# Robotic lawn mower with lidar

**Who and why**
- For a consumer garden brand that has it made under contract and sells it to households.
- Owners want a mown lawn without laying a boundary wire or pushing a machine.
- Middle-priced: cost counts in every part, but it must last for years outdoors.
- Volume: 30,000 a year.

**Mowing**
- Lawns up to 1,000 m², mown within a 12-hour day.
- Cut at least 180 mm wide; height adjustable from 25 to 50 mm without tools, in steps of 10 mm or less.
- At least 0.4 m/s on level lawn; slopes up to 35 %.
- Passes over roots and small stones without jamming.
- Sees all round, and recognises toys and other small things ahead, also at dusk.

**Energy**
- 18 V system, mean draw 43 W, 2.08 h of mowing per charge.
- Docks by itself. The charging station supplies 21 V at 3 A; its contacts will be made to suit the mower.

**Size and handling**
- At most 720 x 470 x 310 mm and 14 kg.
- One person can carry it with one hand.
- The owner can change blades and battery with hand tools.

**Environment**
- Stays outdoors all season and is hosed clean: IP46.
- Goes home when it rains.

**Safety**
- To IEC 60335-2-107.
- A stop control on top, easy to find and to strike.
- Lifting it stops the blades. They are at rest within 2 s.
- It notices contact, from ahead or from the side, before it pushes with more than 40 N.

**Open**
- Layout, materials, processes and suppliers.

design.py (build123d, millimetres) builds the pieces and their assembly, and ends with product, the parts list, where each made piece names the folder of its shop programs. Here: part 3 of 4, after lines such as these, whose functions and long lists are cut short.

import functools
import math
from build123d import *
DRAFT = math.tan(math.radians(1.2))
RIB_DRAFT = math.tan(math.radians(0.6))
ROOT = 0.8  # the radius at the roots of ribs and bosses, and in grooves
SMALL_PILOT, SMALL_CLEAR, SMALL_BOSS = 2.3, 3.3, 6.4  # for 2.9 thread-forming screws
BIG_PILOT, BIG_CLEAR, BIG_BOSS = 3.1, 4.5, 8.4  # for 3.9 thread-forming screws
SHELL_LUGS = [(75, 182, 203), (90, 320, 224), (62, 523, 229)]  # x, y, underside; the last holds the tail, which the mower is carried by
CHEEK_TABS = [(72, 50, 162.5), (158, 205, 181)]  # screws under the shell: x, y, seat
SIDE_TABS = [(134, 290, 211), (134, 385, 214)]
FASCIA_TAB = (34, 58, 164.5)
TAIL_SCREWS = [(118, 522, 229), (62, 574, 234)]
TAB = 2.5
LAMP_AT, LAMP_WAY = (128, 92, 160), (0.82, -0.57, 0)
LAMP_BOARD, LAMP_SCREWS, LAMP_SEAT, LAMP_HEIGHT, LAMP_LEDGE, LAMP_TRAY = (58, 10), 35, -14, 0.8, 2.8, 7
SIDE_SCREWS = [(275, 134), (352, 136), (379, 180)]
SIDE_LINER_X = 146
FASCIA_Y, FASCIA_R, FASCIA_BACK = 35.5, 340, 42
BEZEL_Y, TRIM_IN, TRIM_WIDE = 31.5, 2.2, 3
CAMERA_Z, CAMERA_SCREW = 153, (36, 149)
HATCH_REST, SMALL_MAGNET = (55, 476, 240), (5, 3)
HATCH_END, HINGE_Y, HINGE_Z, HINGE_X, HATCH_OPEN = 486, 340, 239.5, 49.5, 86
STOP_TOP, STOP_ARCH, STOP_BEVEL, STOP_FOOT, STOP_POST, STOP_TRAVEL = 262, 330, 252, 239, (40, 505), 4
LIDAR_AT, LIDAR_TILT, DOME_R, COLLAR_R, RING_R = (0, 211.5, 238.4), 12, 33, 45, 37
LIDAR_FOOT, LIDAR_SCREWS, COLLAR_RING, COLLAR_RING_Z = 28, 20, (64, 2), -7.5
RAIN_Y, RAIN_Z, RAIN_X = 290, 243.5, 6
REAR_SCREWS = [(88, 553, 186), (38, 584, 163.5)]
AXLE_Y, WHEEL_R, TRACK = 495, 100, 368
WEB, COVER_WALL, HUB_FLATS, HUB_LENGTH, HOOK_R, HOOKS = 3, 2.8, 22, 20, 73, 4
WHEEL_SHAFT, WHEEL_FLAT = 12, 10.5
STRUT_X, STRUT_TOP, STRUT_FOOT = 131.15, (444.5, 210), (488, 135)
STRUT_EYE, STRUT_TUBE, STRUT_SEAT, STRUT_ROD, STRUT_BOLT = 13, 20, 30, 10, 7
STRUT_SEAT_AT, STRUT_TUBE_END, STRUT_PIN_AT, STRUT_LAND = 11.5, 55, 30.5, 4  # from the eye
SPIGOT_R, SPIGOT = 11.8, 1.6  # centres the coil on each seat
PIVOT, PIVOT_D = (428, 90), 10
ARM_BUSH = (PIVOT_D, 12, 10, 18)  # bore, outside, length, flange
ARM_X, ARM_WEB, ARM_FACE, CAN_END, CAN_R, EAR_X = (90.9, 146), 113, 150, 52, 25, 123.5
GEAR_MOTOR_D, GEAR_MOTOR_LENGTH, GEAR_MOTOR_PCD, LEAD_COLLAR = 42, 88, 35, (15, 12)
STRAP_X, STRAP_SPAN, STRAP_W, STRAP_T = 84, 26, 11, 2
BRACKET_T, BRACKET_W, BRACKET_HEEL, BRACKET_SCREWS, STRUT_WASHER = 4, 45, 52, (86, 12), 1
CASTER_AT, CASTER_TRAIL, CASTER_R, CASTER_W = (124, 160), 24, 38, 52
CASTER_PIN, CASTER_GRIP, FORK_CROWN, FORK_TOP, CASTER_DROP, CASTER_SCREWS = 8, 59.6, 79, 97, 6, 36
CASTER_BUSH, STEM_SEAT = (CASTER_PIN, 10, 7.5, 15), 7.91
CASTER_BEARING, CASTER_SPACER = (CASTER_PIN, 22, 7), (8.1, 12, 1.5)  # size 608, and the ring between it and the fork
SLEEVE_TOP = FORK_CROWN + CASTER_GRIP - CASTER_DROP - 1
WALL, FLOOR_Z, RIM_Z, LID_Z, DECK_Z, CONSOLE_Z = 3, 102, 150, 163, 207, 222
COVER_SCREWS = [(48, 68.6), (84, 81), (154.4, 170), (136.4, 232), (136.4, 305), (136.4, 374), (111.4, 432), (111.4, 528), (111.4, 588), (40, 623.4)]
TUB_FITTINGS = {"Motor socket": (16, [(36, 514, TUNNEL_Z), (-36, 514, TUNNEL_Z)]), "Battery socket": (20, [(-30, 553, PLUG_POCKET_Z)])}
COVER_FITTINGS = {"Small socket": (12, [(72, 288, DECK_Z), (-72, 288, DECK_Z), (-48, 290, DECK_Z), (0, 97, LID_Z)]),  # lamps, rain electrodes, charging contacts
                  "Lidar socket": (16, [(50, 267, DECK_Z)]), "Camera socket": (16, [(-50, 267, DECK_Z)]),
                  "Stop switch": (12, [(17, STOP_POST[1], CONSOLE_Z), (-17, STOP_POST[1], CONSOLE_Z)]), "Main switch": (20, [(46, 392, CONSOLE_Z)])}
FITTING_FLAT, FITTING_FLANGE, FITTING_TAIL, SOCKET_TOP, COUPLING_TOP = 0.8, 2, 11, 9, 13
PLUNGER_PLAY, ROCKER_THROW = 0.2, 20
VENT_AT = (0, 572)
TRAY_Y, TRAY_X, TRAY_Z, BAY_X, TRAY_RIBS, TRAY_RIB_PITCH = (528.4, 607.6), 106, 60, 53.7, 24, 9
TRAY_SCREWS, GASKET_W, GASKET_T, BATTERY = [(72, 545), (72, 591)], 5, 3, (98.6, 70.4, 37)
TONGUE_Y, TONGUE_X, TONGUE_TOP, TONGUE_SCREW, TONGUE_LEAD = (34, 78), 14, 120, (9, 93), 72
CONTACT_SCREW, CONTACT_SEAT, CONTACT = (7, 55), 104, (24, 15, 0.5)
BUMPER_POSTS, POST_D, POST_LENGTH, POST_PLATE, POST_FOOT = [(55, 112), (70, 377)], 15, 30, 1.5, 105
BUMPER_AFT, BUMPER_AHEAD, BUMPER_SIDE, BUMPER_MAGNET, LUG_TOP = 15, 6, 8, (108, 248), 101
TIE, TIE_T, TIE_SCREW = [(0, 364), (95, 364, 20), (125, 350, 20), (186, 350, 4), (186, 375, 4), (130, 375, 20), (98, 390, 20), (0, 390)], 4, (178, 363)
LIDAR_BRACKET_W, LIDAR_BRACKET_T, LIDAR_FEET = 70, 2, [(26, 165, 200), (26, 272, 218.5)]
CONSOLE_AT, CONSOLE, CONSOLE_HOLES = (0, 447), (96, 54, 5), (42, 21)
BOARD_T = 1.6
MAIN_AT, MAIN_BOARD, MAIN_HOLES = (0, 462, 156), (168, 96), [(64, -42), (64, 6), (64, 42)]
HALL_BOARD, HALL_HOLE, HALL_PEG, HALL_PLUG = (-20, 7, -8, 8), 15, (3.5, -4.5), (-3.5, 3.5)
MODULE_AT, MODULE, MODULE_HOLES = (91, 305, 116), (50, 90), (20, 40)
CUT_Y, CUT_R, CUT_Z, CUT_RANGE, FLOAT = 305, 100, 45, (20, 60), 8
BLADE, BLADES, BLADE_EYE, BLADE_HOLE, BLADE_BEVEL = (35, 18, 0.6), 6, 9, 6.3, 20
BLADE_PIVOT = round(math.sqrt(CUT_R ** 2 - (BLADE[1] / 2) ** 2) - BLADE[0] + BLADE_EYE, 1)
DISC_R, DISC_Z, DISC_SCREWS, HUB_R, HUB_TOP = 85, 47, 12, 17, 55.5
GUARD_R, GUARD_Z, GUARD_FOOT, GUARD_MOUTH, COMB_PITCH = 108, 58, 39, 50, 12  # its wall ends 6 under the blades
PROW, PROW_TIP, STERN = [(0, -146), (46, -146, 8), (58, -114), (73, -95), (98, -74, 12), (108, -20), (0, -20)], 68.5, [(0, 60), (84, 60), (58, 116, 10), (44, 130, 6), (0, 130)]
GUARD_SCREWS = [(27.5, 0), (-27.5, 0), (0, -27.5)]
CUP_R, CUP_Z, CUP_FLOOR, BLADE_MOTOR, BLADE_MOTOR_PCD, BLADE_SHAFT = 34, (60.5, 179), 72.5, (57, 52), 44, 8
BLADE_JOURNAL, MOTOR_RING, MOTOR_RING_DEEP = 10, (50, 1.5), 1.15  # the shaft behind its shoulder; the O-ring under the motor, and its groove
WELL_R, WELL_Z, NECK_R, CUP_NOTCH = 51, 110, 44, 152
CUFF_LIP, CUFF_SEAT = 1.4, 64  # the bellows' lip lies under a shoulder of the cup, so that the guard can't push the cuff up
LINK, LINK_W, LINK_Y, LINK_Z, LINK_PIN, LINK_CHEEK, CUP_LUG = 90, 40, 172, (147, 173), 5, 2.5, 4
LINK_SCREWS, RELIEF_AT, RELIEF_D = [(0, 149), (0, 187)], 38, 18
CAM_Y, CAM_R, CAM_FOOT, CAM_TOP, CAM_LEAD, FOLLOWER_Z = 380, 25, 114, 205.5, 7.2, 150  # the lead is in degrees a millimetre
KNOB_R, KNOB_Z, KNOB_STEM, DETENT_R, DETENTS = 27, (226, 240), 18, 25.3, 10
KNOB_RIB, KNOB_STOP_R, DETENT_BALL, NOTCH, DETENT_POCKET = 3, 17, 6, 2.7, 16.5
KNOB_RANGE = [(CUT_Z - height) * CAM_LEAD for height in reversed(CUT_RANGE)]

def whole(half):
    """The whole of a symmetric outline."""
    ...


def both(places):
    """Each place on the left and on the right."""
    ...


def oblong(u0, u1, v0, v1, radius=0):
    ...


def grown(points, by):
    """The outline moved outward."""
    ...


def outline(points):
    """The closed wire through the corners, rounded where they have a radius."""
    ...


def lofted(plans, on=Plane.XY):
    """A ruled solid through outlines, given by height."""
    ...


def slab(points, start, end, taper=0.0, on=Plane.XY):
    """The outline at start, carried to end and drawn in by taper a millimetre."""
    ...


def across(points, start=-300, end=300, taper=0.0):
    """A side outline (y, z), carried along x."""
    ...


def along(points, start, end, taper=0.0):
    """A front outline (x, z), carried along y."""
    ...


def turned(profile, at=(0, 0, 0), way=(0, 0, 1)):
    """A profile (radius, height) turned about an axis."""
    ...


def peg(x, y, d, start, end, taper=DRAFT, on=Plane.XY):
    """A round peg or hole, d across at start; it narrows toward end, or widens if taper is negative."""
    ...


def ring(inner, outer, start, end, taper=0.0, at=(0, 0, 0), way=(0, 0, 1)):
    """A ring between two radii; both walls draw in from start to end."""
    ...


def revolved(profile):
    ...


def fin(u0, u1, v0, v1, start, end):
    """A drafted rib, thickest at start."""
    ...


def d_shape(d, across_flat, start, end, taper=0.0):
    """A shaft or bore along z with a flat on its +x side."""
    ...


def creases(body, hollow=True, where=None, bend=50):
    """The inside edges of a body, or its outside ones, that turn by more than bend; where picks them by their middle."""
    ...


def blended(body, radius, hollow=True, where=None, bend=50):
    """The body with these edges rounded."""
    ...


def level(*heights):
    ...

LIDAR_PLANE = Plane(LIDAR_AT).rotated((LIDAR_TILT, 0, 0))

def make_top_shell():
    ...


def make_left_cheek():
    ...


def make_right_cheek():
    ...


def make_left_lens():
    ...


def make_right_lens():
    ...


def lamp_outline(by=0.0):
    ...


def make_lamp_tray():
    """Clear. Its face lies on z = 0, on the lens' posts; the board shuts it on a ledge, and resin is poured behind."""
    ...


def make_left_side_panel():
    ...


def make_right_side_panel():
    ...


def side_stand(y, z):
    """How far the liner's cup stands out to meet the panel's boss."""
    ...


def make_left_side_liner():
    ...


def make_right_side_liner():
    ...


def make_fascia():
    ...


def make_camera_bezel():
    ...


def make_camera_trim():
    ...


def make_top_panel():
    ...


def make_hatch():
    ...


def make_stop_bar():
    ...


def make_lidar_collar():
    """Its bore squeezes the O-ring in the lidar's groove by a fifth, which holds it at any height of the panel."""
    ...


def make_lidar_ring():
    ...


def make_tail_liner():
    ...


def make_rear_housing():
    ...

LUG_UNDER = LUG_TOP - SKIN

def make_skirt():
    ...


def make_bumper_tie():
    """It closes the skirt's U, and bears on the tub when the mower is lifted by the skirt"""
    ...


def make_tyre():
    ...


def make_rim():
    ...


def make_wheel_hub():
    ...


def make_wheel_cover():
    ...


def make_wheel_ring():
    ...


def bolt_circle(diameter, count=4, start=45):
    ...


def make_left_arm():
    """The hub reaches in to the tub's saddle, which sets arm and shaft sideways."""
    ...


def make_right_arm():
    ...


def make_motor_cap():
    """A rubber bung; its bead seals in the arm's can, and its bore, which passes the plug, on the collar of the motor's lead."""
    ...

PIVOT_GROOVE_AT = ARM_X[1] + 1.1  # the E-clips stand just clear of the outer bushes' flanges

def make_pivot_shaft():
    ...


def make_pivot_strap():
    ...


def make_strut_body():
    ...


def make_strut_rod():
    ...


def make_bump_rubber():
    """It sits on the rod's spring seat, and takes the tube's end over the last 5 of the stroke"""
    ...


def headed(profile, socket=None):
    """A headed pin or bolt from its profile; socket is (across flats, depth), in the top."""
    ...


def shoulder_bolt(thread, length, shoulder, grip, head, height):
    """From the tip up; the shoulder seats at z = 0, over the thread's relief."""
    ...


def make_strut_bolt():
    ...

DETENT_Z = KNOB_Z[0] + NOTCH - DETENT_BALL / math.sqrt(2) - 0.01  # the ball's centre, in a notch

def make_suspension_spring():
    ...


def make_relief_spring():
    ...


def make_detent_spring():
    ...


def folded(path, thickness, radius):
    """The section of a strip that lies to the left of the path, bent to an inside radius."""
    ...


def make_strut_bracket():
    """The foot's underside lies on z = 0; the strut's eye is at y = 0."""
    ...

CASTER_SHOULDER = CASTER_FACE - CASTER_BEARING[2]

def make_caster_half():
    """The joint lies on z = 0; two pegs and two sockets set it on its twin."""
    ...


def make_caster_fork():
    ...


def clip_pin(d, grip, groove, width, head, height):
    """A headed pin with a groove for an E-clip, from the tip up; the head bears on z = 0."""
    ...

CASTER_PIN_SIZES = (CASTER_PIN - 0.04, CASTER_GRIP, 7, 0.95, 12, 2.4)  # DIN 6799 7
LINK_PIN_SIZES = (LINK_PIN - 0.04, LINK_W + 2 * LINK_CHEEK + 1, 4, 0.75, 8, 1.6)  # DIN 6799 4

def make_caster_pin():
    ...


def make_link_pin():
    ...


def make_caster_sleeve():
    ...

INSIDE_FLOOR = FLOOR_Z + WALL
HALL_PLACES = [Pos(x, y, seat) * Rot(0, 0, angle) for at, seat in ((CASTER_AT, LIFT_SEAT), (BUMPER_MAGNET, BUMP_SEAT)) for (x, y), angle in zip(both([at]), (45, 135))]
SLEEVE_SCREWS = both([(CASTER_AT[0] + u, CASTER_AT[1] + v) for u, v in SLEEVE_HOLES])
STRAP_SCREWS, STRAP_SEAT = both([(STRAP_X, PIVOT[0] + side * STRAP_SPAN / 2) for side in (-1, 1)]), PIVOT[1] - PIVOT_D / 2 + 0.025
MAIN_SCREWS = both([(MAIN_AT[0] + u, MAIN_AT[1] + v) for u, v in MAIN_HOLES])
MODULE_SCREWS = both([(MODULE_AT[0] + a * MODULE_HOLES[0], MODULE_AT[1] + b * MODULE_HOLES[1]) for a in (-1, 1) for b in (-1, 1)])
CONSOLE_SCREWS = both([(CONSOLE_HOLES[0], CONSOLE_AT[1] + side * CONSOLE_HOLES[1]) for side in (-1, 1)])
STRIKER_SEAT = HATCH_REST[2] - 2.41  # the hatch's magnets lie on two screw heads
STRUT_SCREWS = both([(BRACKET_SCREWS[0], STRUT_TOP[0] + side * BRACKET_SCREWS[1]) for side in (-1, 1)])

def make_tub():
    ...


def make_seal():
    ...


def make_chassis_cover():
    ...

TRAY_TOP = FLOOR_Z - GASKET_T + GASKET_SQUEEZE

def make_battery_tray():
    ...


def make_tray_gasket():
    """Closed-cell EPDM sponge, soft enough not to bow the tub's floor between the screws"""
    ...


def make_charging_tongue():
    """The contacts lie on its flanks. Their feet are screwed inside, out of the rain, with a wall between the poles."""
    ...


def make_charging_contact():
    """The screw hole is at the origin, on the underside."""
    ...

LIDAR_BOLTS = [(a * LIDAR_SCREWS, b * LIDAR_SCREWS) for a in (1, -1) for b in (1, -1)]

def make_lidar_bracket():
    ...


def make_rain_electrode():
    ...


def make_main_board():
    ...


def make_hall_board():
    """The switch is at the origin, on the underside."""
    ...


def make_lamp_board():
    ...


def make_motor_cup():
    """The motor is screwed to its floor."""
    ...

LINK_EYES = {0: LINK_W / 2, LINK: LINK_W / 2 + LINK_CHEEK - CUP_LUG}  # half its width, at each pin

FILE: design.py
def make_deck_link():
    """From its pivot at the origin, along y. The pins' bores are reamed, here and in cup and bracket, so that the disc stays level."""
    half = LINK_EYES[LINK]
    lens = lambda u0, u1, v0, v1, height: lofted({-height: grown(oblong(u0, u1, v0, v1), -0.1), 0: oblong(u0, u1, v0, v1), height: grown(oblong(u0, u1, v0, v1), -0.1)})
    with BuildPart() as link:
        for side in (1, -1):
            add([lens(side * (half - 3.6), side * (half - 0.2), 0, LINK, 4.5), *(peg(y, 0, 11, side * end, side * (half - 8), 0, Plane.YZ) for y, end in LINK_EYES.items())])
        add([slab(oblong(2 - half, half - 2, 26, 64), -1.25, 1.25), lens(2 - half, half - 2, 25, 27, 3.6), lens(2 - half, half - 2, 63, 65, 3.6)])
        add(ring(5.2, RELIEF_D / 2 - 1.9, -1, -5, DRAFT, (0, RELIEF_AT, 0)))  # seats the relief spring
        add([peg(y, 0, LINK_PIN, -30, 30, 0, Plane.YZ) for y in LINK_EYES], mode=Mode.SUBTRACT)
    return link.part


LINK_BRACKET_OUT = LINK_W / 2 + 0.3 + LINK_CHEEK
LINK_BRACKET = [(140, INSIDE_FLOOR - 1), (196, INSIDE_FLOOR - 1), (196, INSIDE_FLOOR + 10), (LINK_Y + 7, LINK_Z[1] + 7, 6), (LINK_Y - 7, LINK_Z[1] + 7, 6), (140, INSIDE_FLOOR + 10)]


def make_link_bracket():
    out = LINK_BRACKET_OUT
    with BuildPart() as bracket:
        add(along(folded([(-out, 190), (-out, INSIDE_FLOOR), (out, INSIDE_FLOOR), (out, 190)], LINK_CHEEK, LINK_CHEEK), 130, 210))
        add(across(LINK_BRACKET), mode=Mode.INTERSECT)
        add([*(peg(LINK_Y, z, LINK_PIN, -40, 40, 0, Plane.YZ) for z in LINK_Z), *(peg(x, y, BIG_CLEAR, 100, 112, 0) for x, y in LINK_SCREWS)], mode=Mode.SUBTRACT)
    return bracket.part


def make_height_cam():
    """The deck's follower rests on the ramp, at -y."""
    sections, start, sweep = [], 270 - KNOB_RANGE[1] - 15, KNOB_RANGE[1] - KNOB_RANGE[0] + 30
    for k in range(25):
        angle = start + sweep * k / 24
        top = FOLLOWER_Z - 0.12 + (angle - 270) / CAM_LEAD
        lean = RIB_DRAFT * (top - CAM_FOOT)
        sections.append((Plane.XZ * outline([(CAM_R - 3.6, CAM_FOOT + 1), (CAM_R, CAM_FOOT + 1), (CAM_R - lean, top), (CAM_R - 3.6 + lean, top)])).rotate(Axis.Z, angle))
    with BuildPart() as cam:
        add(turned([(5.4, CAM_FOOT), (CAM_R + 0.3, CAM_FOOT), (CAM_R + 0.3, CAM_FOOT + 2.5), (8.6, CAM_FOOT + 2.5, ROOT), (7.7, CAM_TOP), (0, CAM_TOP), (0, CAM_TOP - 2.5), (4.55, CAM_TOP - 2.5, ROOT)]))
        add([Solid.make_loft(sections), d_shape(11, 9.6, CAM_TOP - 1, CAM_TOP + 11.5, RIB_DRAFT)])
        fillet(creases(cam.part, where=lambda at: level(CAM_FOOT + 2.5)(at) and math.hypot(at.X, at.Y) < CAM_R - 3), ROOT)
        with PolarLocations(0, 3, 120):
            add(fin(7, CAM_R - 2, -1, 1, CAM_FOOT + 1, CAM_FOOT + 7))
        add([peg(0, 0, BIG_PILOT, CAM_TOP + 13, CAM_TOP - 4, 0.009), across([(-0.05, CAM_FOOT + 2.5), (3, CAM_FOOT + 2.5), (3, CAM_TOP), (-1.2, CAM_TOP)], 15, 30).rotate(Axis.Z, start + sweep)], mode=Mode.SUBTRACT)
    return cam.part


KNOB_SEAT = CAM_TOP + 14.6


def knob_notch(by=0.0):
    low = KNOB_Z[0] + by
    return across([(-NOTCH - 0.4, low - 0.4), (NOTCH + 0.4, low - 0.4), (0, low + NOTCH)], KNOB_R - 6, KNOB_R + 1)


def make_height_knob():
    low, high = KNOB_Z
    stem = KNOB_STEM / 2
    with BuildPart() as knob:
        add(turned([(BIG_CLEAR / 2, CAM_TOP + 2.5), (stem - 0.5, CAM_TOP + 2.5), (stem - 0.1, CAM_TOP + 3), (stem, CONSOLE_Z + 0.3, 0.5), (stem + 2, CONSOLE_Z + 0.3), (stem + 2.2, high - 2.5, 1.2), (KNOB_R - 3.6, high - 2.5, 1), (KNOB_R - 3.4, low),
                    (KNOB_R, low), (KNOB_R - 0.5, high, 2), (stem - 0.6, high), (stem - 0.8, CONSOLE_Z + 3.2, 1.2), (stem - 3, CONSOLE_Z + 3), (stem - 3.1, KNOB_SEAT, 1.2), (BIG_CLEAR / 2, KNOB_SEAT)]))
        add(slab(oblong(stem + 1, KNOB_R - 3, -KNOB_RIB / 2, KNOB_RIB / 2), low, high - 2, -RIB_DRAFT))  # meets the two end stops
        with PolarLocations(KNOB_R - 0.9, DETENTS):
            add(peg(0, 0, 4, low, high - 2, DRAFT))  # grip
        add([d_shape(11.2, 9.8, CAM_TOP, CAM_TOP + 12.1, RIB_DRAFT), slab(oblong(stem + 4, KNOB_R - 3, -0.6, 0.6), high - 0.4, high + 1)], mode=Mode.SUBTRACT)
        with PolarLocations(0, DETENTS, 90):
            add(knob_notch(), mode=Mode.SUBTRACT)
    return knob.part


CUFF, CUFF_R, BELLOWS_WALL, FOLD_R = 2.3, (NECK_R + 2.3, CUP_R - 0.7), 1, (36.7, 52)  # the cuffs are 1.5 to 2 % under size; the thin folds take about 3 N to open fully
BELLOWS = [(CUFF_R[0], WELL_Z - 0.5), (CUFF_R[0], 98), *((r, z - 12.2 * k) for k in range(2) for r, z in ((FOLD_R[0], 96), (FOLD_R[0], 93), (FOLD_R[1], 89), (FOLD_R[1], 87.8))),
           (CUFF_R[1], 71.8), (CUFF_R[1], CUP_Z[0] + 2)]  # its inside, from the top down
RING_SCREWS = both([(50, -29), (50, 29)])


def make_bellows():
    with BuildPart() as bellows:
        add(turned(folded(BELLOWS, BELLOWS_WALL, 0.5)))
        add([ring(r, r + CUFF, z, end) for (r, z), end in ((BELLOWS[0], FLOOR_Z - WALL + 0.5), (BELLOWS[-1], CUP_Z[0] + 8))])
        add(ring(CUFF_R[1] - CUFF_LIP, CUFF_R[1] + 1, BELLOWS[-1][1], CUFF_SEAT))
    return bellows.part


def make_bellows_ring():
    """Screwed into the well, it squeezes the bellows' cuff on to the neck."""
    top, foot = WELL_Z - 0.5, FLOOR_Z - WALL
    with BuildPart() as clamp:
        add(revolved([(NECK_R + 4.5, foot), (WELL_R + 4, foot), (WELL_R + 4, FLOOR_Z), (WELL_R - 0.1, FLOOR_Z), (WELL_R - 0.25, top - 0.5), (WELL_R - 0.75, top), (NECK_R + 5.2, top), (NECK_R + 4.65, top - 1.5)]))
        with BuildSketch(Plane.XY.offset(foot)), Locations(*RING_SCREWS):
            Circle(6)
            Circle(BIG_CLEAR / 2, mode=Mode.SUBTRACT)
        extrude(amount=WALL)
    return clamp.part


GUARD_T, PROW_KNEE = CUP_Z[0] - GUARD_Z, GUARD_R + 4
PROW_SLOPE = (PROW_TIP - GUARD_Z) / (-PROW[0][1] - PROW_KNEE)


def guard_plate(low, high):
    """The layer between two heights over the plate's underside; the prow turns up like a ski."""
    line = [(-200, GUARD_Z + PROW_SLOPE * (200 - PROW_KNEE)), (-PROW_KNEE, GUARD_Z), (200, GUARD_Z)]
    return across([*((y, z + low) for y, z in line), *((y, z + high) for y, z in reversed(line))])


def comb_tooth(x, plan):
    """A ramp from the plate's edge down to the wall's foot; what meets it lifts the deck."""
    reach = lambda u: max((point.Y for point in (outline(whole(plan)) & Edge.make_line((u, -200), (u, 200))).vertices()), key=abs)
    edge = min(reach(x - 2.5), reach(x + 2.5), key=abs)
    way = math.copysign(1, edge)
    edge, foot = edge - 2.5 * way, way * math.sqrt((GUARD_R + 2.2) ** 2 - max(abs(x) - 1.5, 0) ** 2)
    top = GUARD_Z + PROW_SLOPE * max(-edge - PROW_KNEE, 0)
    side = [(edge, top + 2), (edge - 0.1 * way, top - 1.6), (foot, GUARD_FOOT, 2), (foot - 30 * way, GUARD_FOOT), (foot - 30 * way, top + 2)]
    return across(side) & fin(x - 1.45, x + 1.45, -200, 200, PROW_TIP + 3, GUARD_FOOT - 1)


def make_guard():
    """Its wall shuts the blades in from the side; in front, the grass comes in through a comb that passes no finger."""
    top, inside = CUP_Z[0], GUARD_R - WALL
    teeth = [*(comb_tooth(k * COMB_PITCH, PROW) for k in range(-8, 9)), *(comb_tooth(k * COMB_PITCH, STERN) for k in range(-4, 5, 2))]
    teeth = [tooth & guard_plate(-40, 1) for tooth in teeth]
    wall = peg(0, 0, 2 * GUARD_R, GUARD_Z + 1, GUARD_FOOT, DRAFT) - slab(oblong(-8 * COMB_PITCH, 8 * COMB_PITCH, -200, 0), GUARD_FOOT - 1, GUARD_MOUTH)
    plate = peg(0, 0, 2 * GUARD_R + 3, 0, 90, 0).fuse(slab(whole(PROW), 0, 90), slab(whole(STERN), 0, 90)) & guard_plate(0, GUARD_T)
    room = blended(peg(0, 0, 2 * inside, GUARD_Z, GUARD_FOOT - 1, -DRAFT), GUARD_T / 2, False, level(GUARD_Z))
    with BuildPart() as guard:
        add(blended(wall + teeth, 1, where=lambda at: math.hypot(at.X, at.Y) > GUARD_R - 1 and abs(at.X) < 6.5 * COMB_PITCH and not level(GUARD_MOUTH)(at)) - room)
        add(blended(plate + teeth, ROOT, where=lambda at: abs(at.X) < GUARD_R - 1) - room)
        add(blended(plate + wall, 1.2, where=level(GUARD_Z)) - room)
        add(ring(CUP_R + 1.7, CUP_R + 3.9, top - 1, top + 8, DRAFT))  # squeezes the bellows' cuff on to the cup
        add(peg(0, 0, 2 * (CUP_R + 2.7), top + 8, top + 5.5, 0.4), mode=Mode.SUBTRACT)  # lead-in
        fillet(creases(guard.part, where=level(top)), GUARD_T / 2)
        add(ring(CUP_R - CUFF_LIP + 0.2, CUP_R + 2.5, top - 1, top + 1.5, DRAFT))  # centres the guard on the cup's foot
        with PolarLocations(0, 12):
            add(along([(CUP_R + 3, top - 1), (GUARD_R - 4, top - 1), (GUARD_R - 4, top + 2), (CUP_R + 3, top + 5.5)], -5, 5) & fin(0, 120, -0.9, 0.9, top - 2, top + 7))
        add([peg(0, 0, BLADE_JOURNAL + 4, GUARD_Z - 1, top + 1, 0), *(peg(u, v, BIG_CLEAR, GUARD_Z - 1, top + 1, 0) for u, v in GUARD_SCREWS)], mode=Mode.SUBTRACT)
    return guard.part


BLADE_SEAT, DISC_TOP = CUT_Z + BLADE[2] + 0.3, DISC_Z + 2.5


def make_cutting_disc():
    with BuildPart() as disc:
        add(turned([(7.1, DISC_Z), (DISC_R, DISC_Z), (DISC_R - 0.2, DISC_Z + 7), (DISC_R - 2.4, DISC_Z + 7), (DISC_R - 2.6, DISC_TOP), (7.1, DISC_TOP)]))
        add(ring(HUB_R + 9, HUB_R + 11, DISC_TOP - 1, DISC_Z + 6, DRAFT))
        with PolarLocations(0, BLADES):
            add([fin(HUB_R + 10, DISC_R - 1, -0.9, 0.9, DISC_TOP - 1, DISC_Z + 5.5), peg(BLADE_PIVOT, 0, 10.6, DISC_Z + 1, DISC_Z + 8, DRAFT), peg(BLADE_PIVOT, 0, 10.6, DISC_Z + 0.5, BLADE_SEAT, DRAFT)])
        with PolarLocations(BLADE_PIVOT, BLADES):
            add(peg(0, 0, 5, CUT_Z, BLADE_SEAT + 7, 0), mode=Mode.SUBTRACT)
        add([peg(u, v, 4.4, DISC_Z - 1, DISC_TOP + 1, 0) for u, v in bolt_circle(2 * DISC_SCREWS, 3, 0)], mode=Mode.SUBTRACT)
    return disc.part


HUB_BORE = (BLADE_SHAFT + 0.06, BLADE_SHAFT - 0.94)  # across, and across the flat
DISC_HUB = [(6.5, DISC_Z), (7, DISC_Z + 0.5), (7, DISC_TOP), (HUB_R, DISC_TOP), (HUB_R, HUB_TOP)]


def make_disc_hub():
    with BuildPart() as hub:
        with BuildSketch(Plane.XZ):
            Polygon((0, DISC_Z), *DISC_HUB, (0, HUB_TOP), align=None)
        revolve()
        add([d_shape(*HUB_BORE, CUT_Z, 60), *(peg(u, v, 4, CUT_Z, 60, 0) for u, v in bolt_circle(2 * DISC_SCREWS, 3, 0))], mode=Mode.SUBTRACT)
    return hub.part


def make_blade():
    """The eye is at the origin; both long edges are ground."""
    length, width, thickness = BLADE
    bevel = thickness / math.tan(math.radians(BLADE_BEVEL))
    with BuildPart() as blade:
        with BuildSketch(Plane.YZ.offset(-BLADE_EYE)):
            Polygon((-width / 2, 0), (width / 2, 0), (width / 2 - bevel, thickness), (bevel - width / 2, thickness), align=None)
        extrude(amount=length)
        Hole(BLADE_HOLE / 2)
    return blade.part


BLADE_SCREW_SIZES, BLADE_SCREW_SOCKET = (4, 5.5, 6, BLADE[2] + 0.3, 10.5, 2.6), (3, 1.7)


def make_blade_screw():
    return headed(shoulder_bolt(*BLADE_SCREW_SIZES), BLADE_SCREW_SOCKET)


# ======== Bought parts ========

def make_tapping_screw(d, length):
    return headed([(0.1 * d, -length), (d / 2, 0.8 * d - length), (d / 2, 0), (0.95 * d, 0), (0.95 * d, 0.48 * d), (0.62 * d, 0.83 * d)])


def make_button_screw(d, length):
    return headed([(0.39 * d, -length), (d / 2, 0.12 * d - length), (d / 2, 0), (0.95 * d, 0), (0.95 * d, 0.08 * d), (0.8 * d, 0.3 * d), (0.39 * d, 0.55 * d)])


def make_ring_part(bore, outside, start, end):
    """A washer or insert."""
    with BuildPart() as part:
        with BuildSketch(Plane.XY.offset(start)):
            Circle(outside / 2)
            Circle(bore / 2, mode=Mode.SUBTRACT)
        extrude(amount=end - start)
    return part.part


def make_round_part(d, length):
    """A magnet or vent, standing on z = 0."""
    with BuildPart() as part:
        Cylinder(d / 2, length, align=(Align.CENTER, Align.CENTER, Align.MIN))
    return part.part


def make_e_clip(groove, outside, thickness):
    with BuildPart() as clip:
        add(make_ring_part(groove, outside, 0, thickness))
        add(slab(oblong(0, outside, -0.42 * groove, 0.42 * groove), -1, 2), mode=Mode.SUBTRACT)
    return clip.part


def make_bush(bore, outside, length, flange):
    """The flange's underside lies on z = 0."""
    return revolved([(bore / 2, 1 - length), (outside / 2 - 0.4, 1 - length), (outside / 2, 1.8 - length), (outside / 2, 0), (flange / 2, 0), (flange / 2, 1), (bore / 2, 1)])


def make_shaft_seal():
    return revolved([(6, 0), (11, 0), (11, 7), (9.5, 7), (9.5, 1.5), (7.6, 1.5), (7.6, 5.5), (6, 5.5)])


TERMINAL_T, TERMINAL_LENGTH, NYLON_T, WASHER_T = 0.75, 9, 0.8, 0.8


def make_ring_terminal():
    """The stud's axis is z; the wire leaves along y."""
    with BuildPart() as terminal:
        add([peg(0, 0, 5.7, 0, TERMINAL_T, 0), slab(oblong(-1.4, 1.4, 0, 4.8), 0, TERMINAL_T), peg(0, 1.65, 3.3, -4.2, -TERMINAL_LENGTH, 0, Plane.XZ)])
        add([peg(0, 0, 3.2, 0, 1, 0), peg(0, 1.65, 1.8, -4.2, -TERMINAL_LENGTH, 0, Plane.XZ)], mode=Mode.SUBTRACT)
    return terminal.part


def make_clinch_nut():
    return revolved([(2.5, -0.9), (3.2, -0.9), (3.2, 0), (4.35, 0), (4.35, 2), (2.5, 2)])


def make_o_ring(bore, cord):
    with BuildPart() as part:
        Torus((bore + cord) / 2, cord / 2)
    return part.part


def make_gear_motor():
    """The mounting face lies on z = 0."""
    radius = GEAR_MOTOR_D / 2
    with BuildPart() as motor:
        add(turned([(0, 0), (LEAD_COLLAR[0] / 2, 0), (LEAD_COLLAR[0] / 2, LEAD_COLLAR[1] - 1), (LEAD_COLLAR[0] / 2 - 1.5, LEAD_COLLAR[1]), (0, LEAD_COLLAR[1])], (0, 0, -GEAR_MOTOR_LENGTH), (0, 0, -1)))
        add(revolved([(0, -GEAR_MOTOR_LENGTH), (radius - 2, -GEAR_MOTOR_LENGTH), (radius - 0.5, 2 - GEAR_MOTOR_LENGTH), (radius - 0.5, -44), (radius, -44), (radius, 0), (9.5, 0), (9.5, 2.5),
                      (WHEEL_SHAFT / 2 + 0.03, 2.5), (WHEEL_SHAFT / 2 + 0.03, -20), (0, -20)]))
        add([peg(u, v, 4, 0, -11, 0) for u, v in bolt_circle(GEAR_MOTOR_PCD)], mode=Mode.SUBTRACT)
    return motor.part


WHEEL_SHAFT_END = TRACK / 2 - WEB - 0.4 - (ARM_FACE - WALL)


def make_gear_motor_shaft():
    shoulder = WHEEL_SHAFT_END + 0.4 - HUB_LENGTH
    with BuildPart() as shaft:
        add([peg(0, 0, WHEEL_SHAFT, -19.95, shoulder, 0), d_shape(WHEEL_SHAFT, WHEEL_FLAT, shoulder, WHEEL_SHAFT_END)])
        chamfer(shaft.edges().group_by(Axis.Z)[-1], 0.8)
        add(peg(0, 0, 6, WHEEL_SHAFT_END, WHEEL_SHAFT_END - 15, 0), mode=Mode.SUBTRACT)
    return shaft.part


def make_blade_motor():
    """The mounting face lies on z = 0, the shaft points down."""
    radius, length = BLADE_MOTOR[0] / 2, BLADE_MOTOR[1]
    with BuildPart() as motor:
        add(revolved([(BLADE_JOURNAL / 2 + 0.03, -4), (10, -4), (10, 0), (radius, 0), (radius, length - 3), (radius - 3, length), (11, length), (10, length + 4), (0, length + 4), (0, 40), (BLADE_JOURNAL / 2 + 0.03, 40)]))
        add([peg(u, v, 4, 0, 9, 0) for u, v in bolt_circle(BLADE_MOTOR_PCD)], mode=Mode.SUBTRACT)
    return motor.part


BLADE_SHAFT_END = DISC_Z + 0.4 - CUP_FLOOR - WALL


def make_blade_motor_shaft():
    shoulder = HUB_TOP - CUP_FLOOR - WALL
    with BuildPart() as shaft:
        add([peg(0, 0, BLADE_JOURNAL, 39.95, shoulder, 0), d_shape(BLADE_SHAFT, BLADE_SHAFT - 1, shoulder, BLADE_SHAFT_END)])
        chamfer(shaft.edges().group_by(Axis.Z)[0], 0.5)
        add(peg(0, 0, 4, BLADE_SHAFT_END, BLADE_SHAFT_END + 10, 0), mode=Mode.SUBTRACT)
    return shaft.part


def make_lidar():
    with BuildPart() as lidar:
        with BuildSketch(Plane.XZ):
            with BuildLine():
                Polyline((0, 36), (0, -LIDAR_FOOT), (DOME_R + 2, -LIDAR_FOOT), (DOME_R + 2, -12), (DOME_R + 0.03, -12), (DOME_R + 0.03, 3))
                RadiusArc((DOME_R + 0.03, 3), (0, 36), -DOME_R - 0.1)
            make_face()
        revolve()
        add(ring(COLLAR_RING[0] / 2 + 0.03, DOME_R + 1, COLLAR_RING_Z - 1.35, COLLAR_RING_Z + 1.35), mode=Mode.SUBTRACT)
        add([peg(u, v, 3, -LIDAR_FOOT, 8 - LIDAR_FOOT, 0) for u, v in LIDAR_BOLTS], mode=Mode.SUBTRACT)
    return lidar.part


def make_camera():
    with BuildPart() as camera:
        add(along(oblong(-CAMERA_SCREW[0] - 5, CAMERA_SCREW[0] + 5, CAMERA_SCREW[1] - 5, CAMERA_Z + 7.5, 3), FASCIA_BACK, FASCIA_BACK + 1.5))
        add(along(oblong(-15, 15, CAMERA_Z - 12, CAMERA_Z + 7.5, 3), FASCIA_BACK + 1, FASCIA_BACK + 16))
        add(turned([(0, 1), (3.5, 0.9), (4, 0.3), (6, 0), (6.5, 0.4), (6.5, FASCIA_BACK - BEZEL_Y - 1), (0, FASCIA_BACK - BEZEL_Y - 1)], (0, BEZEL_Y + 1.2, CAMERA_Z), (0, 1, 0)))
        add([peg(x, z, SMALL_CLEAR, -30, -60, 0, Plane.XZ) for x, z in both([CAMERA_SCREW])], mode=Mode.SUBTRACT)
    return camera.part


def make_battery():
    with BuildPart() as pack:
        Box(*BATTERY, align=(Align.CENTER, Align.CENTER, Align.MIN))
        fillet(pack.edges().filter_by(Axis.Y), 8)
    return pack.part


def make_battery_pad():
    with BuildPart() as pad:
        Box(70, 24, 3, align=(Align.CENTER, Align.CENTER, Align.MIN))
    return pad.part


def make_module(fins):
    """A bought board with its finned sink or, without fins, its screening can."""
    with BuildPart() as module:
        add(slab(oblong(-MODULE[0] / 2, MODULE[0] / 2, -MODULE[1] / 2, MODULE[1] / 2, 2), 0, BOARD_T))
        add(slab(oblong(-22, 22, -33, 27), BOARD_T, 7))
        for k in range(fins):
            add(slab(oblong(-22 + 6 * k, -20 + 6 * k, -33, 27), 7, 28))
        add(slab(oblong(-12, 12, 30, 37), BOARD_T, 9))  # its socket
        with GridLocations(2 * MODULE_HOLES[0], 2 * MODULE_HOLES[1], 2, 2):
            Hole(1.6)
    return module.part


def make_console():
    width, depth, height = CONSOLE
    with BuildPart() as console:
        add(slab(oblong(-width / 2, width / 2, -depth / 2, depth / 2, 5), 0, height))
        add(slab(oblong(-30, 30, -22, 4, 1), height - 0.5, height + 1), mode=Mode.SUBTRACT)
        with Locations((0, 16, height)), GridLocations(20, 0, 4, 1):
            Cylinder(6, 1.6)
        with Locations((0, 0, height)), GridLocations(2 * CONSOLE_HOLES[0], 2 * CONSOLE_HOLES[1], 2, 2):
            CounterBoreHole(SMALL_CLEAR / 2, 3.4, height - 2)
    return console.part


def make_spring_pin(d, length, wall=0.6, slot=0.36):
    """Drawn closed down to a few hundredths over its hole; free, it is 0.4 over."""
    with BuildPart() as pin:
        with Locations((0, 0, length / 2)):
            Cylinder(d / 2, length)
            chamfer(pin.edges().filter_by(GeomType.CIRCLE), wall, wall / 2)
            Cylinder(d / 2 - wall, length, mode=Mode.SUBTRACT)
        with Locations((0, -d / 2, length / 2)):
            Box(slot, d, length, mode=Mode.SUBTRACT)
    return pin.part


def make_detent_ball():
    with BuildPart() as ball:
        Sphere(DETENT_BALL / 2)
    return ball.part


def make_bearing_ring(inner):
    """The outer ring, with balls and seals, stands on z = 0."""
    bore, outside, width = CASTER_BEARING
    return make_ring_part(bore, 12.5, 0, width) if inner else make_ring_part(13, outside, 0, width)


POST_NUT, POST_STUD = 6, 10


def make_post_foot():
    """A bumper post stands on z = 0: a plate with a nut, the rubber, and a plate with a stud."""
    return revolved([(2, 0), (POST_D / 2, 0), (POST_D / 2, POST_PLATE), (3.5, POST_PLATE), (3.5, POST_NUT + 1), (0, POST_NUT + 1), (0, POST_NUT), (2, POST_NUT)])


def make_post_rubber():
    return revolved([(3.5, POST_PLATE), (POST_D / 2, POST_PLATE), (POST_D / 2, POST_LENGTH - POST_PLATE), (0, POST_LENGTH - POST_PLATE), (0, POST_NUT + 1), (3.5, POST_NUT + 1)])


def make_post_head():
    top = POST_LENGTH
    return revolved([(0, top - POST_PLATE), (POST_D / 2, top - POST_PLATE), (POST_D / 2, top), (2, top), (2, top + POST_STUD - 0.5), (1.5, top + POST_STUD), (0, top + POST_STUD)])


def fitting(d, *above):
    """A flange with its gasket on z = 0, the threaded barrel with its flat below, and a profile above."""
    with BuildPart() as body:
        add(revolved([(0, 0), (d / 2 + 2, 0), (d / 2 + 2, FITTING_FLANGE - 0.5), (d / 2 + 1.5, FITTING_FLANGE), *above]))
        add(d_shape(d, d - FITTING_FLAT, -FITTING_TAIL, 0))
    return body.part


def make_fitting_nut(d):
    """Placed as its fitting."""
    with BuildPart() as nut:
        with BuildSketch(Plane.XY.offset(-WALL)):
            RegularPolygon(d / 2 + 1.5, 6, major_radius=False)
            Circle(d / 2, mode=Mode.SUBTRACT)
        extrude(amount=-3)
    return nut.part


def make_socket(d):
    thread = d / 2 - 2
    return fitting(d, (thread, FITTING_FLANGE), (thread, SOCKET_TOP - 0.4), (thread - 0.4, SOCKET_TOP), (thread - 1.2, SOCKET_TOP), (thread - 1.2, FITTING_FLANGE + 1), (0, FITTING_FLANGE + 1))


def plug_neck(d):
    """The radius of a plug's moulded back, and the height and the reach at which its lead leaves."""
    return d / 4 + 1, COUPLING_TOP + d / 4 + 1, d + 3


def make_plug(d, angled=True):
    """Placed as its socket; the lead leaves along x, or straight on."""
    thread, (neck, height, reach) = d / 2 - 2, plug_neck(d)
    top = height + neck if angled else COUPLING_TOP + reach
    with BuildPart() as plug:
        add(revolved([(thread, FITTING_FLANGE + 0.5), (thread + 1.5, FITTING_FLANGE + 0.5), (thread + 1.5, COUPLING_TOP), (neck + 0.3, COUPLING_TOP), (neck + 0.3, top - 1), (neck - 0.7, top), (0, top), (0, SOCKET_TOP), (thread, SOCKET_TOP)]))
        if angled:
            add(peg(0, height, 2 * neck - 1, 0, reach, 0.05, Plane.YZ))
    return plug.part


SWITCH_NECK = 9


def make_stop_switch():
    return fitting(COVER_FITTINGS["Stop switch"][0], (5, FITTING_FLANGE), (5, SWITCH_NECK), (3.05, SWITCH_NECK), (3.05, 0.5), (0, 0.5))


def make_stop_plunger():
    top = STOP_FOOT - PLUNGER_PLAY - CONSOLE_Z
    return revolved([(0, 5.5), (3, 5.5), (3, top - 0.8), (2.2, top), (0, top)])


def make_main_switch():
    d = COVER_FITTINGS["Main switch"][0]
    with BuildPart() as switch:
        add(fitting(d, (0, FITTING_FLANGE)))
        Sphere(d / 2 - 1.4, mode=Mode.SUBTRACT)
        with Locations((0, 0, -FITTING_TAIL - 4)), GridLocations(0, 7, 1, 2):
            Box(6.3, 0.8, 8)
    return switch.part


def make_main_rocker():
    """Drawn switched on."""
    with BuildPart() as rocker:
        Sphere(COVER_FITTINGS["Main switch"][0] / 2 - 1.5)
        add(across([(-10, -4), (10, -4), (10, 2.2), (0, 2.2), (-10, 2.2 + 10 * math.tan(math.radians(ROCKER_THROW)))]), mode=Mode.INTERSECT)
    return rocker.part


def make_lamp_resin():
    with BuildPart() as resin:
        add(slab(lamp_outline(0.1 + RIB_DRAFT * BOARD_T), -LAMP_LEDGE - BOARD_T, 0.4 - LAMP_TRAY, -RIB_DRAFT))
    return resin.part


# ======== Assembly ========

UP, DOWN, LEFT, RIGHT, AFT, AHEAD, SIDES = (0, 0, 1), (0, 0, -1), (1, 0, 0), (-1, 0, 0), (0, 1, 0), (0, -1, 0), (1, -1)


def facing(at, way, x_dir=None):
    """Places a piece at a point, with its z along way."""
    return Plane(at, x_dir=x_dir or ((0, 1, 0) if abs(way[0]) == 1 else (1, 0, 0)), z_dir=way).location


def outward(side, x, y, z):
    return facing((side * x, y, z), (side, 0, 0))


def inward(side, x, y, z):
    return facing((side * x, y, z), (-side, 0, 0))

def copies(name, last, first=1, step=1):
    return [f"{name}-{k}" for k in range(first, last + 1, step)]


def put(names, way=UP, travel=40, **how):
    return {"put": [names] if isinstance(names, str) else names, "from": list(way), "travel": travel, **how}


def group(name, *steps):
    return {"group": name, "steps": list(steps)}


if __name__ == "__main__":
    big_screw, small_screw, washer = make_tapping_screw(3.9, 13), make_tapping_screw(2.9, 9.5), make_ring_part(4.3, 12, 0, 1)
    long_m4, short_m4, magnet = make_button_screw(4, 12), make_button_screw(4, 8), make_round_part(8, 3)
    tyre, rim, wheel_hub, wheel_cover, wheel_ring = make_tyre(), make_rim(), make_wheel_hub(), make_wheel_cover(), make_wheel_ring()
    caster_half, caster_fork, caster_sleeve, caster_pin = make_caster_half(), make_caster_fork(), make_caster_sleeve(), make_caster_pin()
    gear_motor, gear_motor_shaft, deck_link, link_pin = make_gear_motor(), make_gear_motor_shaft(), make_deck_link(), make_link_pin()
    blade, blade_screw, hall_board = make_blade(), make_blade_screw(), make_hall_board()
    small_magnet, sealing_washer, m4_washer = make_round_part(*SMALL_MAGNET), make_ring_part(4.3, 9, 0, NYLON_T), make_ring_part(4.3, 9, 0, WASHER_T)

    wheels = [outward(side, TRACK / 2, AXLE_Y, WHEEL_R) for side in SIDES]
    motors = [outward(side, ARM_FACE - WALL, AXLE_Y, WHEEL_R) for side in SIDES]
    strut_way = (Vector(0, *STRUT_FOOT) - Vector(0, *STRUT_TOP)).normalized()
    strut_tops = [facing((side * STRUT_X, *STRUT_TOP), tuple(strut_way)) for side in SIDES]
    strut_feet = [facing((side * STRUT_X, *STRUT_FOOT), tuple(-strut_way)) for side in SIDES]
    casters = [Pos(x, y, 0) for x, y in both([CASTER_AT])]
    caster_axles = [(x, y + CASTER_TRAIL, CASTER_R) for x, y in both([CASTER_AT])]
    cutter, lidar = Pos(0, CUT_Y, 0), LIDAR_PLANE.location
    blades = [cutter * Rot(0, 0, 360 * k / BLADES) * Pos(BLADE_PIVOT, 0, 0) for k in range(BLADES)]
    link_pins = [(y, z) for y in (LINK_Y, LINK_Y + LINK) for z in LINK_Z]
    lamp_ways = [(side * LAMP_WAY[0], *LAMP_WAY[1:]) for side in SIDES]
    lamps = [facing(at, way, (-way[1], way[0], 0)) * Pos(0, 0, LAMP_SEAT) for at, way in zip(both([LAMP_AT]), lamp_ways)]
    modules = [Pos(*at) for at in both([MODULE_AT])]
    detent, detent_foot = ((0, CAM_Y + DETENT_R, z) for z in (DETENT_Z, KNOB_Z[0] - DETENT_POCKET))
    contacts = [(x, y, CONTACT_SEAT - CONTACT[2]) for x, y in both([CONTACT_SCREW])]
    posts = [Pos(x, y, POST_FOOT) for x, y in both(BUMPER_POSTS)]
    bearings = [facing(at, way) * Pos(0, 0, CASTER_SHOULDER) for way in (LEFT, RIGHT) for at in caster_axles]
    blade_motor = cutter * Pos(0, 0, CUP_FLOOR + WALL)
    threads = {name: d for name, (d, _) in (TUB_FITTINGS | COVER_FITTINGS).items()}
    fittings = {name: [facing(at, way) for at in places] for table, way in ((TUB_FITTINGS, DOWN), (COVER_FITTINGS, UP)) for name, (_, places) in table.items()}
    nuts = {d: [place for name, places in fittings.items() if threads[name] == d for place in places] for d in (12, 16, 20)}
    plugs = {name: [place * Rot(0, 0, angle) for place, angle in zip(fittings[name], angles)]
             for name, angles in {"Motor socket": (0, 0), "Battery socket": (0,), "Small socket": (-90, -90, 0, -90), "Lidar socket": (-90,), "Camera socket": (-90,)}.items()}
    bay = (0, sum(TRAY_Y) / 2, TRAY_Z + WALL)

    assembly = Compound(children=[
        make_tub(),  # Tub-1
        make_seal(),  # Cover seal-1
        make_chassis_cover(),  # Chassis cover-1
        *[Pos(x, y, RIM_Z + WALL) * big_screw for x, y in both(COVER_SCREWS)],  # Cover screw
        *[place * make_socket(threads["Motor socket"]) for place in fittings["Motor socket"]],  # Motor socket
        *[place * make_socket(threads["Battery socket"]) for place in fittings["Battery socket"]],  # Battery socket
        *[place * make_socket(threads["Small socket"]) for place in fittings["Small socket"]],  # Small socket
        *[place * make_socket(threads["Lidar socket"]) for place in fittings["Lidar socket"]],  # Lidar socket
        *[place * make_socket(threads["Camera socket"]) for place in fittings["Camera socket"]],  # Camera socket
        *[place * make_plug(threads["Motor socket"], False) for place in plugs["Motor socket"]],  # Motor plug
        *[place * make_plug(threads["Battery socket"]) for place in plugs["Battery socket"]],  # Battery plug
        *[place * make_plug(threads["Small socket"]) for place in plugs["Small socket"]],  # Small plug
        *[place * make_plug(threads["Lidar socket"]) for place in plugs["Lidar socket"]],  # Lidar plug
        *[place * make_plug(threads["Camera socket"]) for place in plugs["Camera socket"]],  # Camera plug
        *[place * make_stop_switch() for place in fittings["Stop switch"]],  # Stop switch
        *[place * make_stop_plunger() for place in fittings["Stop switch"]],  # Stop switch plunger
        *[place * make_main_switch() for place in fittings["Main switch"]],  # Main switch
        *[place * make_main_rocker() for place in fittings["Main switch"]],  # Main switch rocker
        *[place * make_fitting_nut(12) for place in nuts[12]],  # Small panel nut
        *[place * make_fitting_nut(16) for place in nuts[16]],  # Panel nut
        *[place * make_fitting_nut(20) for place in nuts[20]],  # Large panel nut
        Pos(*VENT_AT, LID_Z) * make_round_part(12.7, 0.5),  # Vent-1
        Pos(*MAIN_AT) * make_main_board(),  # Main board-1
        modules[0] * make_module(8),  # Computer-1
        modules[1] * make_module(0),  # Radio module-1
        *[place * hall_board for place in HALL_PLACES],  # Hall board
        *[Pos(x, y, MAIN_AT[2] + BOARD_T) * small_screw for x, y in MAIN_SCREWS],  # Main board screw
        *[Pos(x, y, MODULE_AT[2] + BOARD_T) * small_screw for x, y in MODULE_SCREWS],  # Module screw
        *[place * Pos(-HALL_HOLE, 0, BOARD_T) * small_screw for place in HALL_PLACES],  # Hall board screw
        Pos(*CONSOLE_AT, CONSOLE_Z) * make_console(),  # Display and keypad-1
        *[Pos(x, y, CONSOLE_Z + 2) * small_screw for x, y in CONSOLE_SCREWS],  # Display screw
        make_battery_tray(),  # Battery tray-1
        Pos(0, 0, TRAY_TOP) * make_tray_gasket(),  # Tray gasket-1
        Pos(*bay) * make_battery(),  # Battery-1
        Pos(0, bay[1] + 15, bay[2] + BATTERY[2]) * make_battery_pad(),  # Battery pad-1
        *[facing((x, y, FLOOR_Z - WALL), DOWN) * big_screw for x, y in both(TRAY_SCREWS)],  # Tray screw
        make_charging_tongue(),  # Charging tongue-1
        *[facing((side * CONTACT_SCREW[0], CONTACT_SCREW[1], CONTACT_SEAT), DOWN, (side, 0, 0)) * make_charging_contact() for side in SIDES],  # Charging contact
        *[facing(at, DOWN, RIGHT) * make_ring_terminal() for at in contacts],  # Ring terminal
        *[facing(at, DOWN) * Pos(0, 0, TERMINAL_T) * small_screw for at in contacts],  # Contact screw
        *[facing((x, y, FLOOR_Z - WALL), DOWN) * big_screw for x, y in both([TONGUE_SCREW])],  # Tongue screw

        facing((0, *PIVOT), LEFT) * make_pivot_shaft(),  # Pivot shaft-1
        *[Pos(side * STRAP_X, PIVOT[0], STRAP_SEAT - STRAP_T) * make_pivot_strap() for side in SIDES],  # Pivot strap
        *[facing((x, y, STRAP_SEAT - STRAP_T), DOWN) * big_screw for x, y in STRAP_SCREWS],  # Strap screw
        *[outward(side, PIVOT_GROOVE_AT + 0.025, *PIVOT) * Rot(0, 0, 90) * make_e_clip(8, 16, 1) for side in SIDES],  # Pivot clip
        make_left_arm(),  # Left arm-1
        make_right_arm(),  # Right arm-1
        *[turn(side, x, *PIVOT) * make_bush(*ARM_BUSH) for turn, x in zip((inward, outward), ARM_X) for side in SIDES],  # Arm bush
        *[outward(side, EAR_X, *STRUT_FOOT) * make_ring_part(5, 6, -8, 0) for side in SIDES],  # Arm insert
        *[place * gear_motor for place in motors],  # Wheel motor
        *[place * gear_motor_shaft for place in motors],  # Wheel motor shaft
        *[place * Pos(u, v, WALL) * sealing_washer for u, v in bolt_circle(GEAR_MOTOR_PCD) for place in motors],  # Sealing washer
        *[place * Pos(u, v, WALL + NYLON_T) * long_m4 for u, v in bolt_circle(GEAR_MOTOR_PCD) for place in motors],  # Wheel motor screw
        *[place * Pos(0, 0, WALL) * make_shaft_seal() for place in motors],  # Shaft seal
        *[outward(side, CAN_END, AXLE_Y, WHEEL_R) * make_motor_cap() for side in SIDES],  # Motor cap
        *[place * wheel_hub for place in wheels],  # Wheel hub
        *[place * rim for place in wheels],  # Rim
        *[place * tyre for place in wheels],  # Tyre
        *[place * make_ring_part(6.4, 18, 0, 1.6) for place in wheels],  # Wheel washer
        *[place * Pos(0, 0, 1.6) * make_button_screw(6, 16) for place in wheels],  # Wheel screw
        *[place * wheel_cover for place in wheels],  # Wheel cover
        *[place * wheel_ring for place in wheels],  # Wheel ring
        *[Pos(0, STRUT_TOP[0], CONSOLE_Z) * Rot(0, 0, 90 - 90 * side) * make_strut_bracket() for side in SIDES],  # Strut bracket
        *[inward(side, EAR_X - BRACKET_T, *STRUT_TOP) * make_clinch_nut() for side in SIDES],  # Clinch nut
        *[Pos(x, y, CONSOLE_Z + BRACKET_T) * big_screw for x, y in STRUT_SCREWS],  # Strut bracket screw
        *[place * make_strut_body() for place in strut_tops],  # Strut body
        *[place * facing((-8, STRUT_ROD / 2, STRUT_PIN_AT), LEFT, (0, 0, 1)) * make_spring_pin(3.04, 16) for place in strut_tops],  # Strut pin
        *[place * make_strut_rod() for place in strut_feet],  # Strut rod
        *[place * Pos(0, 0, STRUT_SEAT_AT) * make_suspension_spring() for place in strut_tops],  # Suspension spring
        *[place * Pos(0, 0, STRUT_SEAT_AT + SPIGOT) * make_bump_rubber() for place in strut_feet],  # Bump rubber
        *[outward(side, EAR_X, *eye) * make_ring_part(5.3, 10, 0, STRUT_WASHER) for eye in (STRUT_TOP, STRUT_FOOT) for side in SIDES],  # Strut washer
        *[outward(side, EAR_X + STRUT_WASHER, *eye) * make_strut_bolt() for eye in (STRUT_TOP, STRUT_FOOT) for side in SIDES],  # Strut bolt

        *[place * Rot(0, 0, angle) * caster_sleeve for place, angle in zip(casters, (0, 120))],  # Caster sleeve
        *[facing((x, y, FLOOR_Z - WALL), DOWN) * big_screw for x, y in SLEEVE_SCREWS],  # Sleeve screw
        *[place * facing((0, 0, z), way) * make_bush(*CASTER_BUSH) for z, way in ((FORK_TOP + 1, DOWN), (SLEEVE_TOP, UP)) for place in casters],  # Caster bush
        *[place * caster_fork for place in casters],  # Caster fork
        *[place * facing((0, 0, FORK_CROWN), DOWN) * caster_pin for place in casters],  # Caster stem
        *[facing(at, LEFT) * Pos(0, 0, CASTER_GRIP / 2 - 0.1) * caster_pin for at in caster_axles],  # Caster axle
        *[place * Pos(0, 0, FORK_CROWN + CASTER_GRIP + 0.025) * make_e_clip(7, 14, 0.9) for place in casters],  # Stem clip
        *[facing(at, RIGHT) * Pos(0, 0, CASTER_GRIP / 2 + 0.125) * make_e_clip(7, 14, 0.9) for at in caster_axles],  # Axle clip
        *[place * Pos(0, 0, FORK_CROWN - clip_pin(*CASTER_PIN_SIZES)[0][1]) * magnet for place in casters],  # Lift magnet
        *[facing(at, way) * caster_half for way in (LEFT, RIGHT) for at in caster_axles],  # Caster wheel half
        *[place * make_bearing_ring(False) for place in bearings],  # Caster bearing outer ring
        *[place * make_bearing_ring(True) for place in bearings],  # Caster bearing inner ring
        *[place * Pos(0, 0, CASTER_BEARING[2]) * make_ring_part(*CASTER_SPACER[:2], 0, CASTER_SPACER[2]) for place in bearings],  # Caster spacer

        make_link_bracket(),  # Link bracket-1
        *[Pos(x, y, INSIDE_FLOOR + LINK_CHEEK) * big_screw for x, y in LINK_SCREWS],  # Link bracket screw
        *[Pos(0, LINK_Y, z) * deck_link for z in LINK_Z],  # Deck link
        *[outward(1, LINK_PIN_SIZES[1] / 2, *at) * link_pin for at in link_pins],  # Link pin
        *[outward(-1, LINK_PIN_SIZES[1] / 2 + 0.025, *at) * Rot(0, 0, 90) * make_e_clip(4, 9, 0.7) for at in link_pins],  # Link clip
        Pos(0, LINK_Y + RELIEF_AT, INSIDE_FLOOR) * make_relief_spring(),  # Relief spring-1
        cutter * make_motor_cup(),  # Motor cup-1
        cutter * make_bellows(),  # Bellows-1
        cutter * make_bellows_ring(),  # Bellows ring-1
        *[cutter * facing((u, v, FLOOR_Z - WALL), DOWN) * big_screw for u, v in RING_SCREWS],  # Ring screw
        cutter * make_guard(),  # Blade guard-1
        *[cutter * facing((u, v, GUARD_Z), DOWN) * big_screw for u, v in GUARD_SCREWS],  # Guard screw
        blade_motor * Pos(0, 0, -MOTOR_RING_DEEP / 2) * make_o_ring(*MOTOR_RING),  # Motor O-ring-1
        blade_motor * make_blade_motor(),  # Blade motor-1
        blade_motor * make_blade_motor_shaft(),  # Blade motor shaft-1
        *[cutter * facing((u, v, CUP_FLOOR), DOWN) * m4_washer for u, v in bolt_circle(BLADE_MOTOR_PCD)],  # Blade motor washer
        *[cutter * facing((u, v, CUP_FLOOR - WASHER_T), DOWN) * long_m4 for u, v in bolt_circle(BLADE_MOTOR_PCD)],  # Blade motor screw
        cutter * make_disc_hub(),  # Disc hub-1
        cutter * facing((0, 0, DISC_Z), DOWN) * washer,  # Hub washer-1
        cutter * facing((0, 0, DISC_Z - 1), DOWN) * short_m4,  # Hub screw-1
        cutter * make_cutting_disc(),  # Cutting disc-1
        *[cutter * facing((u, v, DISC_Z), DOWN) * short_m4 for u, v in bolt_circle(2 * DISC_SCREWS, 3, 0)],  # Disc screw
        *[place * facing((0, 0, BLADE_SEAT), DOWN) * make_ring_part(4, 5, -6, 0) for place in blades],  # Blade insert
        *[place * Pos(0, 0, CUT_Z) * blade for place in blades],  # Blade
        *[place * facing((0, 0, BLADE_SEAT), DOWN) * blade_screw for place in blades],  # Blade screw
        Pos(0, CAM_Y, 0) * make_height_cam(),  # Height cam-1
        Pos(0, CAM_Y, CAM_TOP) * make_ring_part(13, 24, 0, 2.5),  # Cam washer-1
        Pos(0, CAM_Y, CONSOLE_Z - 1.7) * make_o_ring(KNOB_STEM, 2),  # Knob O-ring-1
        Pos(0, CAM_Y, 0) * make_height_knob(),  # Height knob-1
        Pos(0, CAM_Y, KNOB_SEAT) * sealing_washer,  # Knob washer-1
        Pos(0, CAM_Y, KNOB_SEAT + NYLON_T) * big_screw,  # Knob screw-1
        Pos(*detent_foot) * make_detent_spring(),  # Detent spring-1
        Pos(*detent) * make_detent_ball(),  # Detent ball-1

        make_skirt(),  # Bumper skirt-1
        *[Pos(x, y, LUG_TOP - SMALL_MAGNET[1]) * small_magnet for x, y in both([BUMPER_MAGNET])],  # Bumper magnet
        Pos(0, 0, LUG_UNDER - TIE_T) * make_bumper_tie(),  # Bumper tie-1
        *[facing((x, y, LUG_UNDER - TIE_T), DOWN) * big_screw for x, y in both([TIE_SCREW])],  # Tie screw
        *[place * facing((0, 0, POST_LENGTH), DOWN) * make_ring_part(4, 5, -8, 0) for place in posts],  # Post insert
        *[place * make_post_head() for place in posts],  # Bumper post head
        *[place * make_post_rubber() for place in posts],  # Bumper post rubber
        *[place * make_post_foot() for place in posts],  # Bumper post foot
        *[facing((x, y, LUG_UNDER), DOWN) * long_m4 for x, y in both(BUMPER_POSTS[:1])],  # Front post screw
        *[facing((x, y, LUG_UNDER - TIE_T), DOWN) * make_button_screw(4, 16) for x, y in both(BUMPER_POSTS[1:])],  # Rear post screw
        make_lidar_bracket(),  # Lidar bracket-1
        *[Pos(x, y, z + LIDAR_BRACKET_T) * big_screw for x, y, z in both(LIDAR_FEET)],  # Lidar bracket screw
        lidar * make_lidar(),  # Lidar-1
        *[lidar * facing((u, v, -LIDAR_FOOT - LIDAR_BRACKET_T), DOWN) * make_button_screw(3, 6) for u, v in LIDAR_BOLTS],  # Lidar screw
        lidar * Pos(0, 0, COLLAR_RING_Z) * make_o_ring(*COLLAR_RING),  # Collar O-ring-1
        lidar * make_lidar_collar(),  # Lidar collar-1
        lidar * make_lidar_ring(),  # Lidar ring-1
        make_rear_housing(),  # Rear housing-1
        *[Pos(x, y, z + TAB) * big_screw for x, y, z in both(REAR_SCREWS)],  # Rear housing screw
        make_top_shell(),  # Top shell-1
        *[Pos(x, y, z + TAB) * big_screw for x, y, z in both(SHELL_LUGS)],  # Shell screw
        make_left_cheek(),  # Left cheek-1
        make_right_cheek(),  # Right cheek-1
        make_left_lens(),  # Left lens-1
        make_right_lens(),  # Right lens-1
        *[place * make_lamp_tray() for place in lamps],  # Lamp tray
        *[place * Pos(0, 0, -LAMP_LEDGE - BOARD_T) * make_lamp_board() for place in lamps],  # Lamp board
        *[place * make_lamp_resin() for place in lamps],  # Lamp potting
        *[place * facing((u, 0, -2), DOWN) * small_screw for u in (-LAMP_SCREWS, LAMP_SCREWS) for place in lamps],  # Lamp screw
        make_left_side_liner(),  # Left side liner-1
        make_right_side_liner(),  # Right side liner-1
        make_left_side_panel(),  # Left side panel-1
        make_right_side_panel(),  # Right side panel-1
        *[inward(side, SIDE_LINER_X + side_stand(y, z) - TAB, y, z) * small_screw for y, z in SIDE_SCREWS for side in SIDES],  # Side panel screw
        make_fascia(),  # Fascia-1
        make_camera_bezel(),  # Camera bezel-1
        make_camera_trim(),  # Camera trim-1
        make_camera(),  # Camera-1
        *[facing((x, FASCIA_BACK + 1.5, z), AFT) * small_screw for x, z in both([CAMERA_SCREW])],  # Camera screw
        make_tail_liner(),  # Tail liner-1
        *[facing((x, y, z - TAB), DOWN) * small_screw for x, y, z in both([*CHEEK_TABS, *SIDE_TABS, FASCIA_TAB, *TAIL_SCREWS])],  # Trim screw
        make_top_panel(),  # Top panel-1
        *[Pos(side * RAIN_X, RAIN_Y, RAIN_Z) * make_rain_electrode() for side in SIDES],  # Rain electrode
        make_hatch(),  # Hatch-1
        *[outward(side, HINGE_X - 4.5, HINGE_Y, HINGE_Z) * make_spring_pin(3, 10, wall=0.3) for side in SIDES],  # Hinge pin
        *[Pos(*at) * small_magnet for at in both([HATCH_REST])],  # Hatch magnet
        *[Pos(x, y, STRIKER_SEAT) * small_screw for x, y, _ in both([HATCH_REST])],  # Striker screw
        make_stop_bar(),  # Stop bar-1
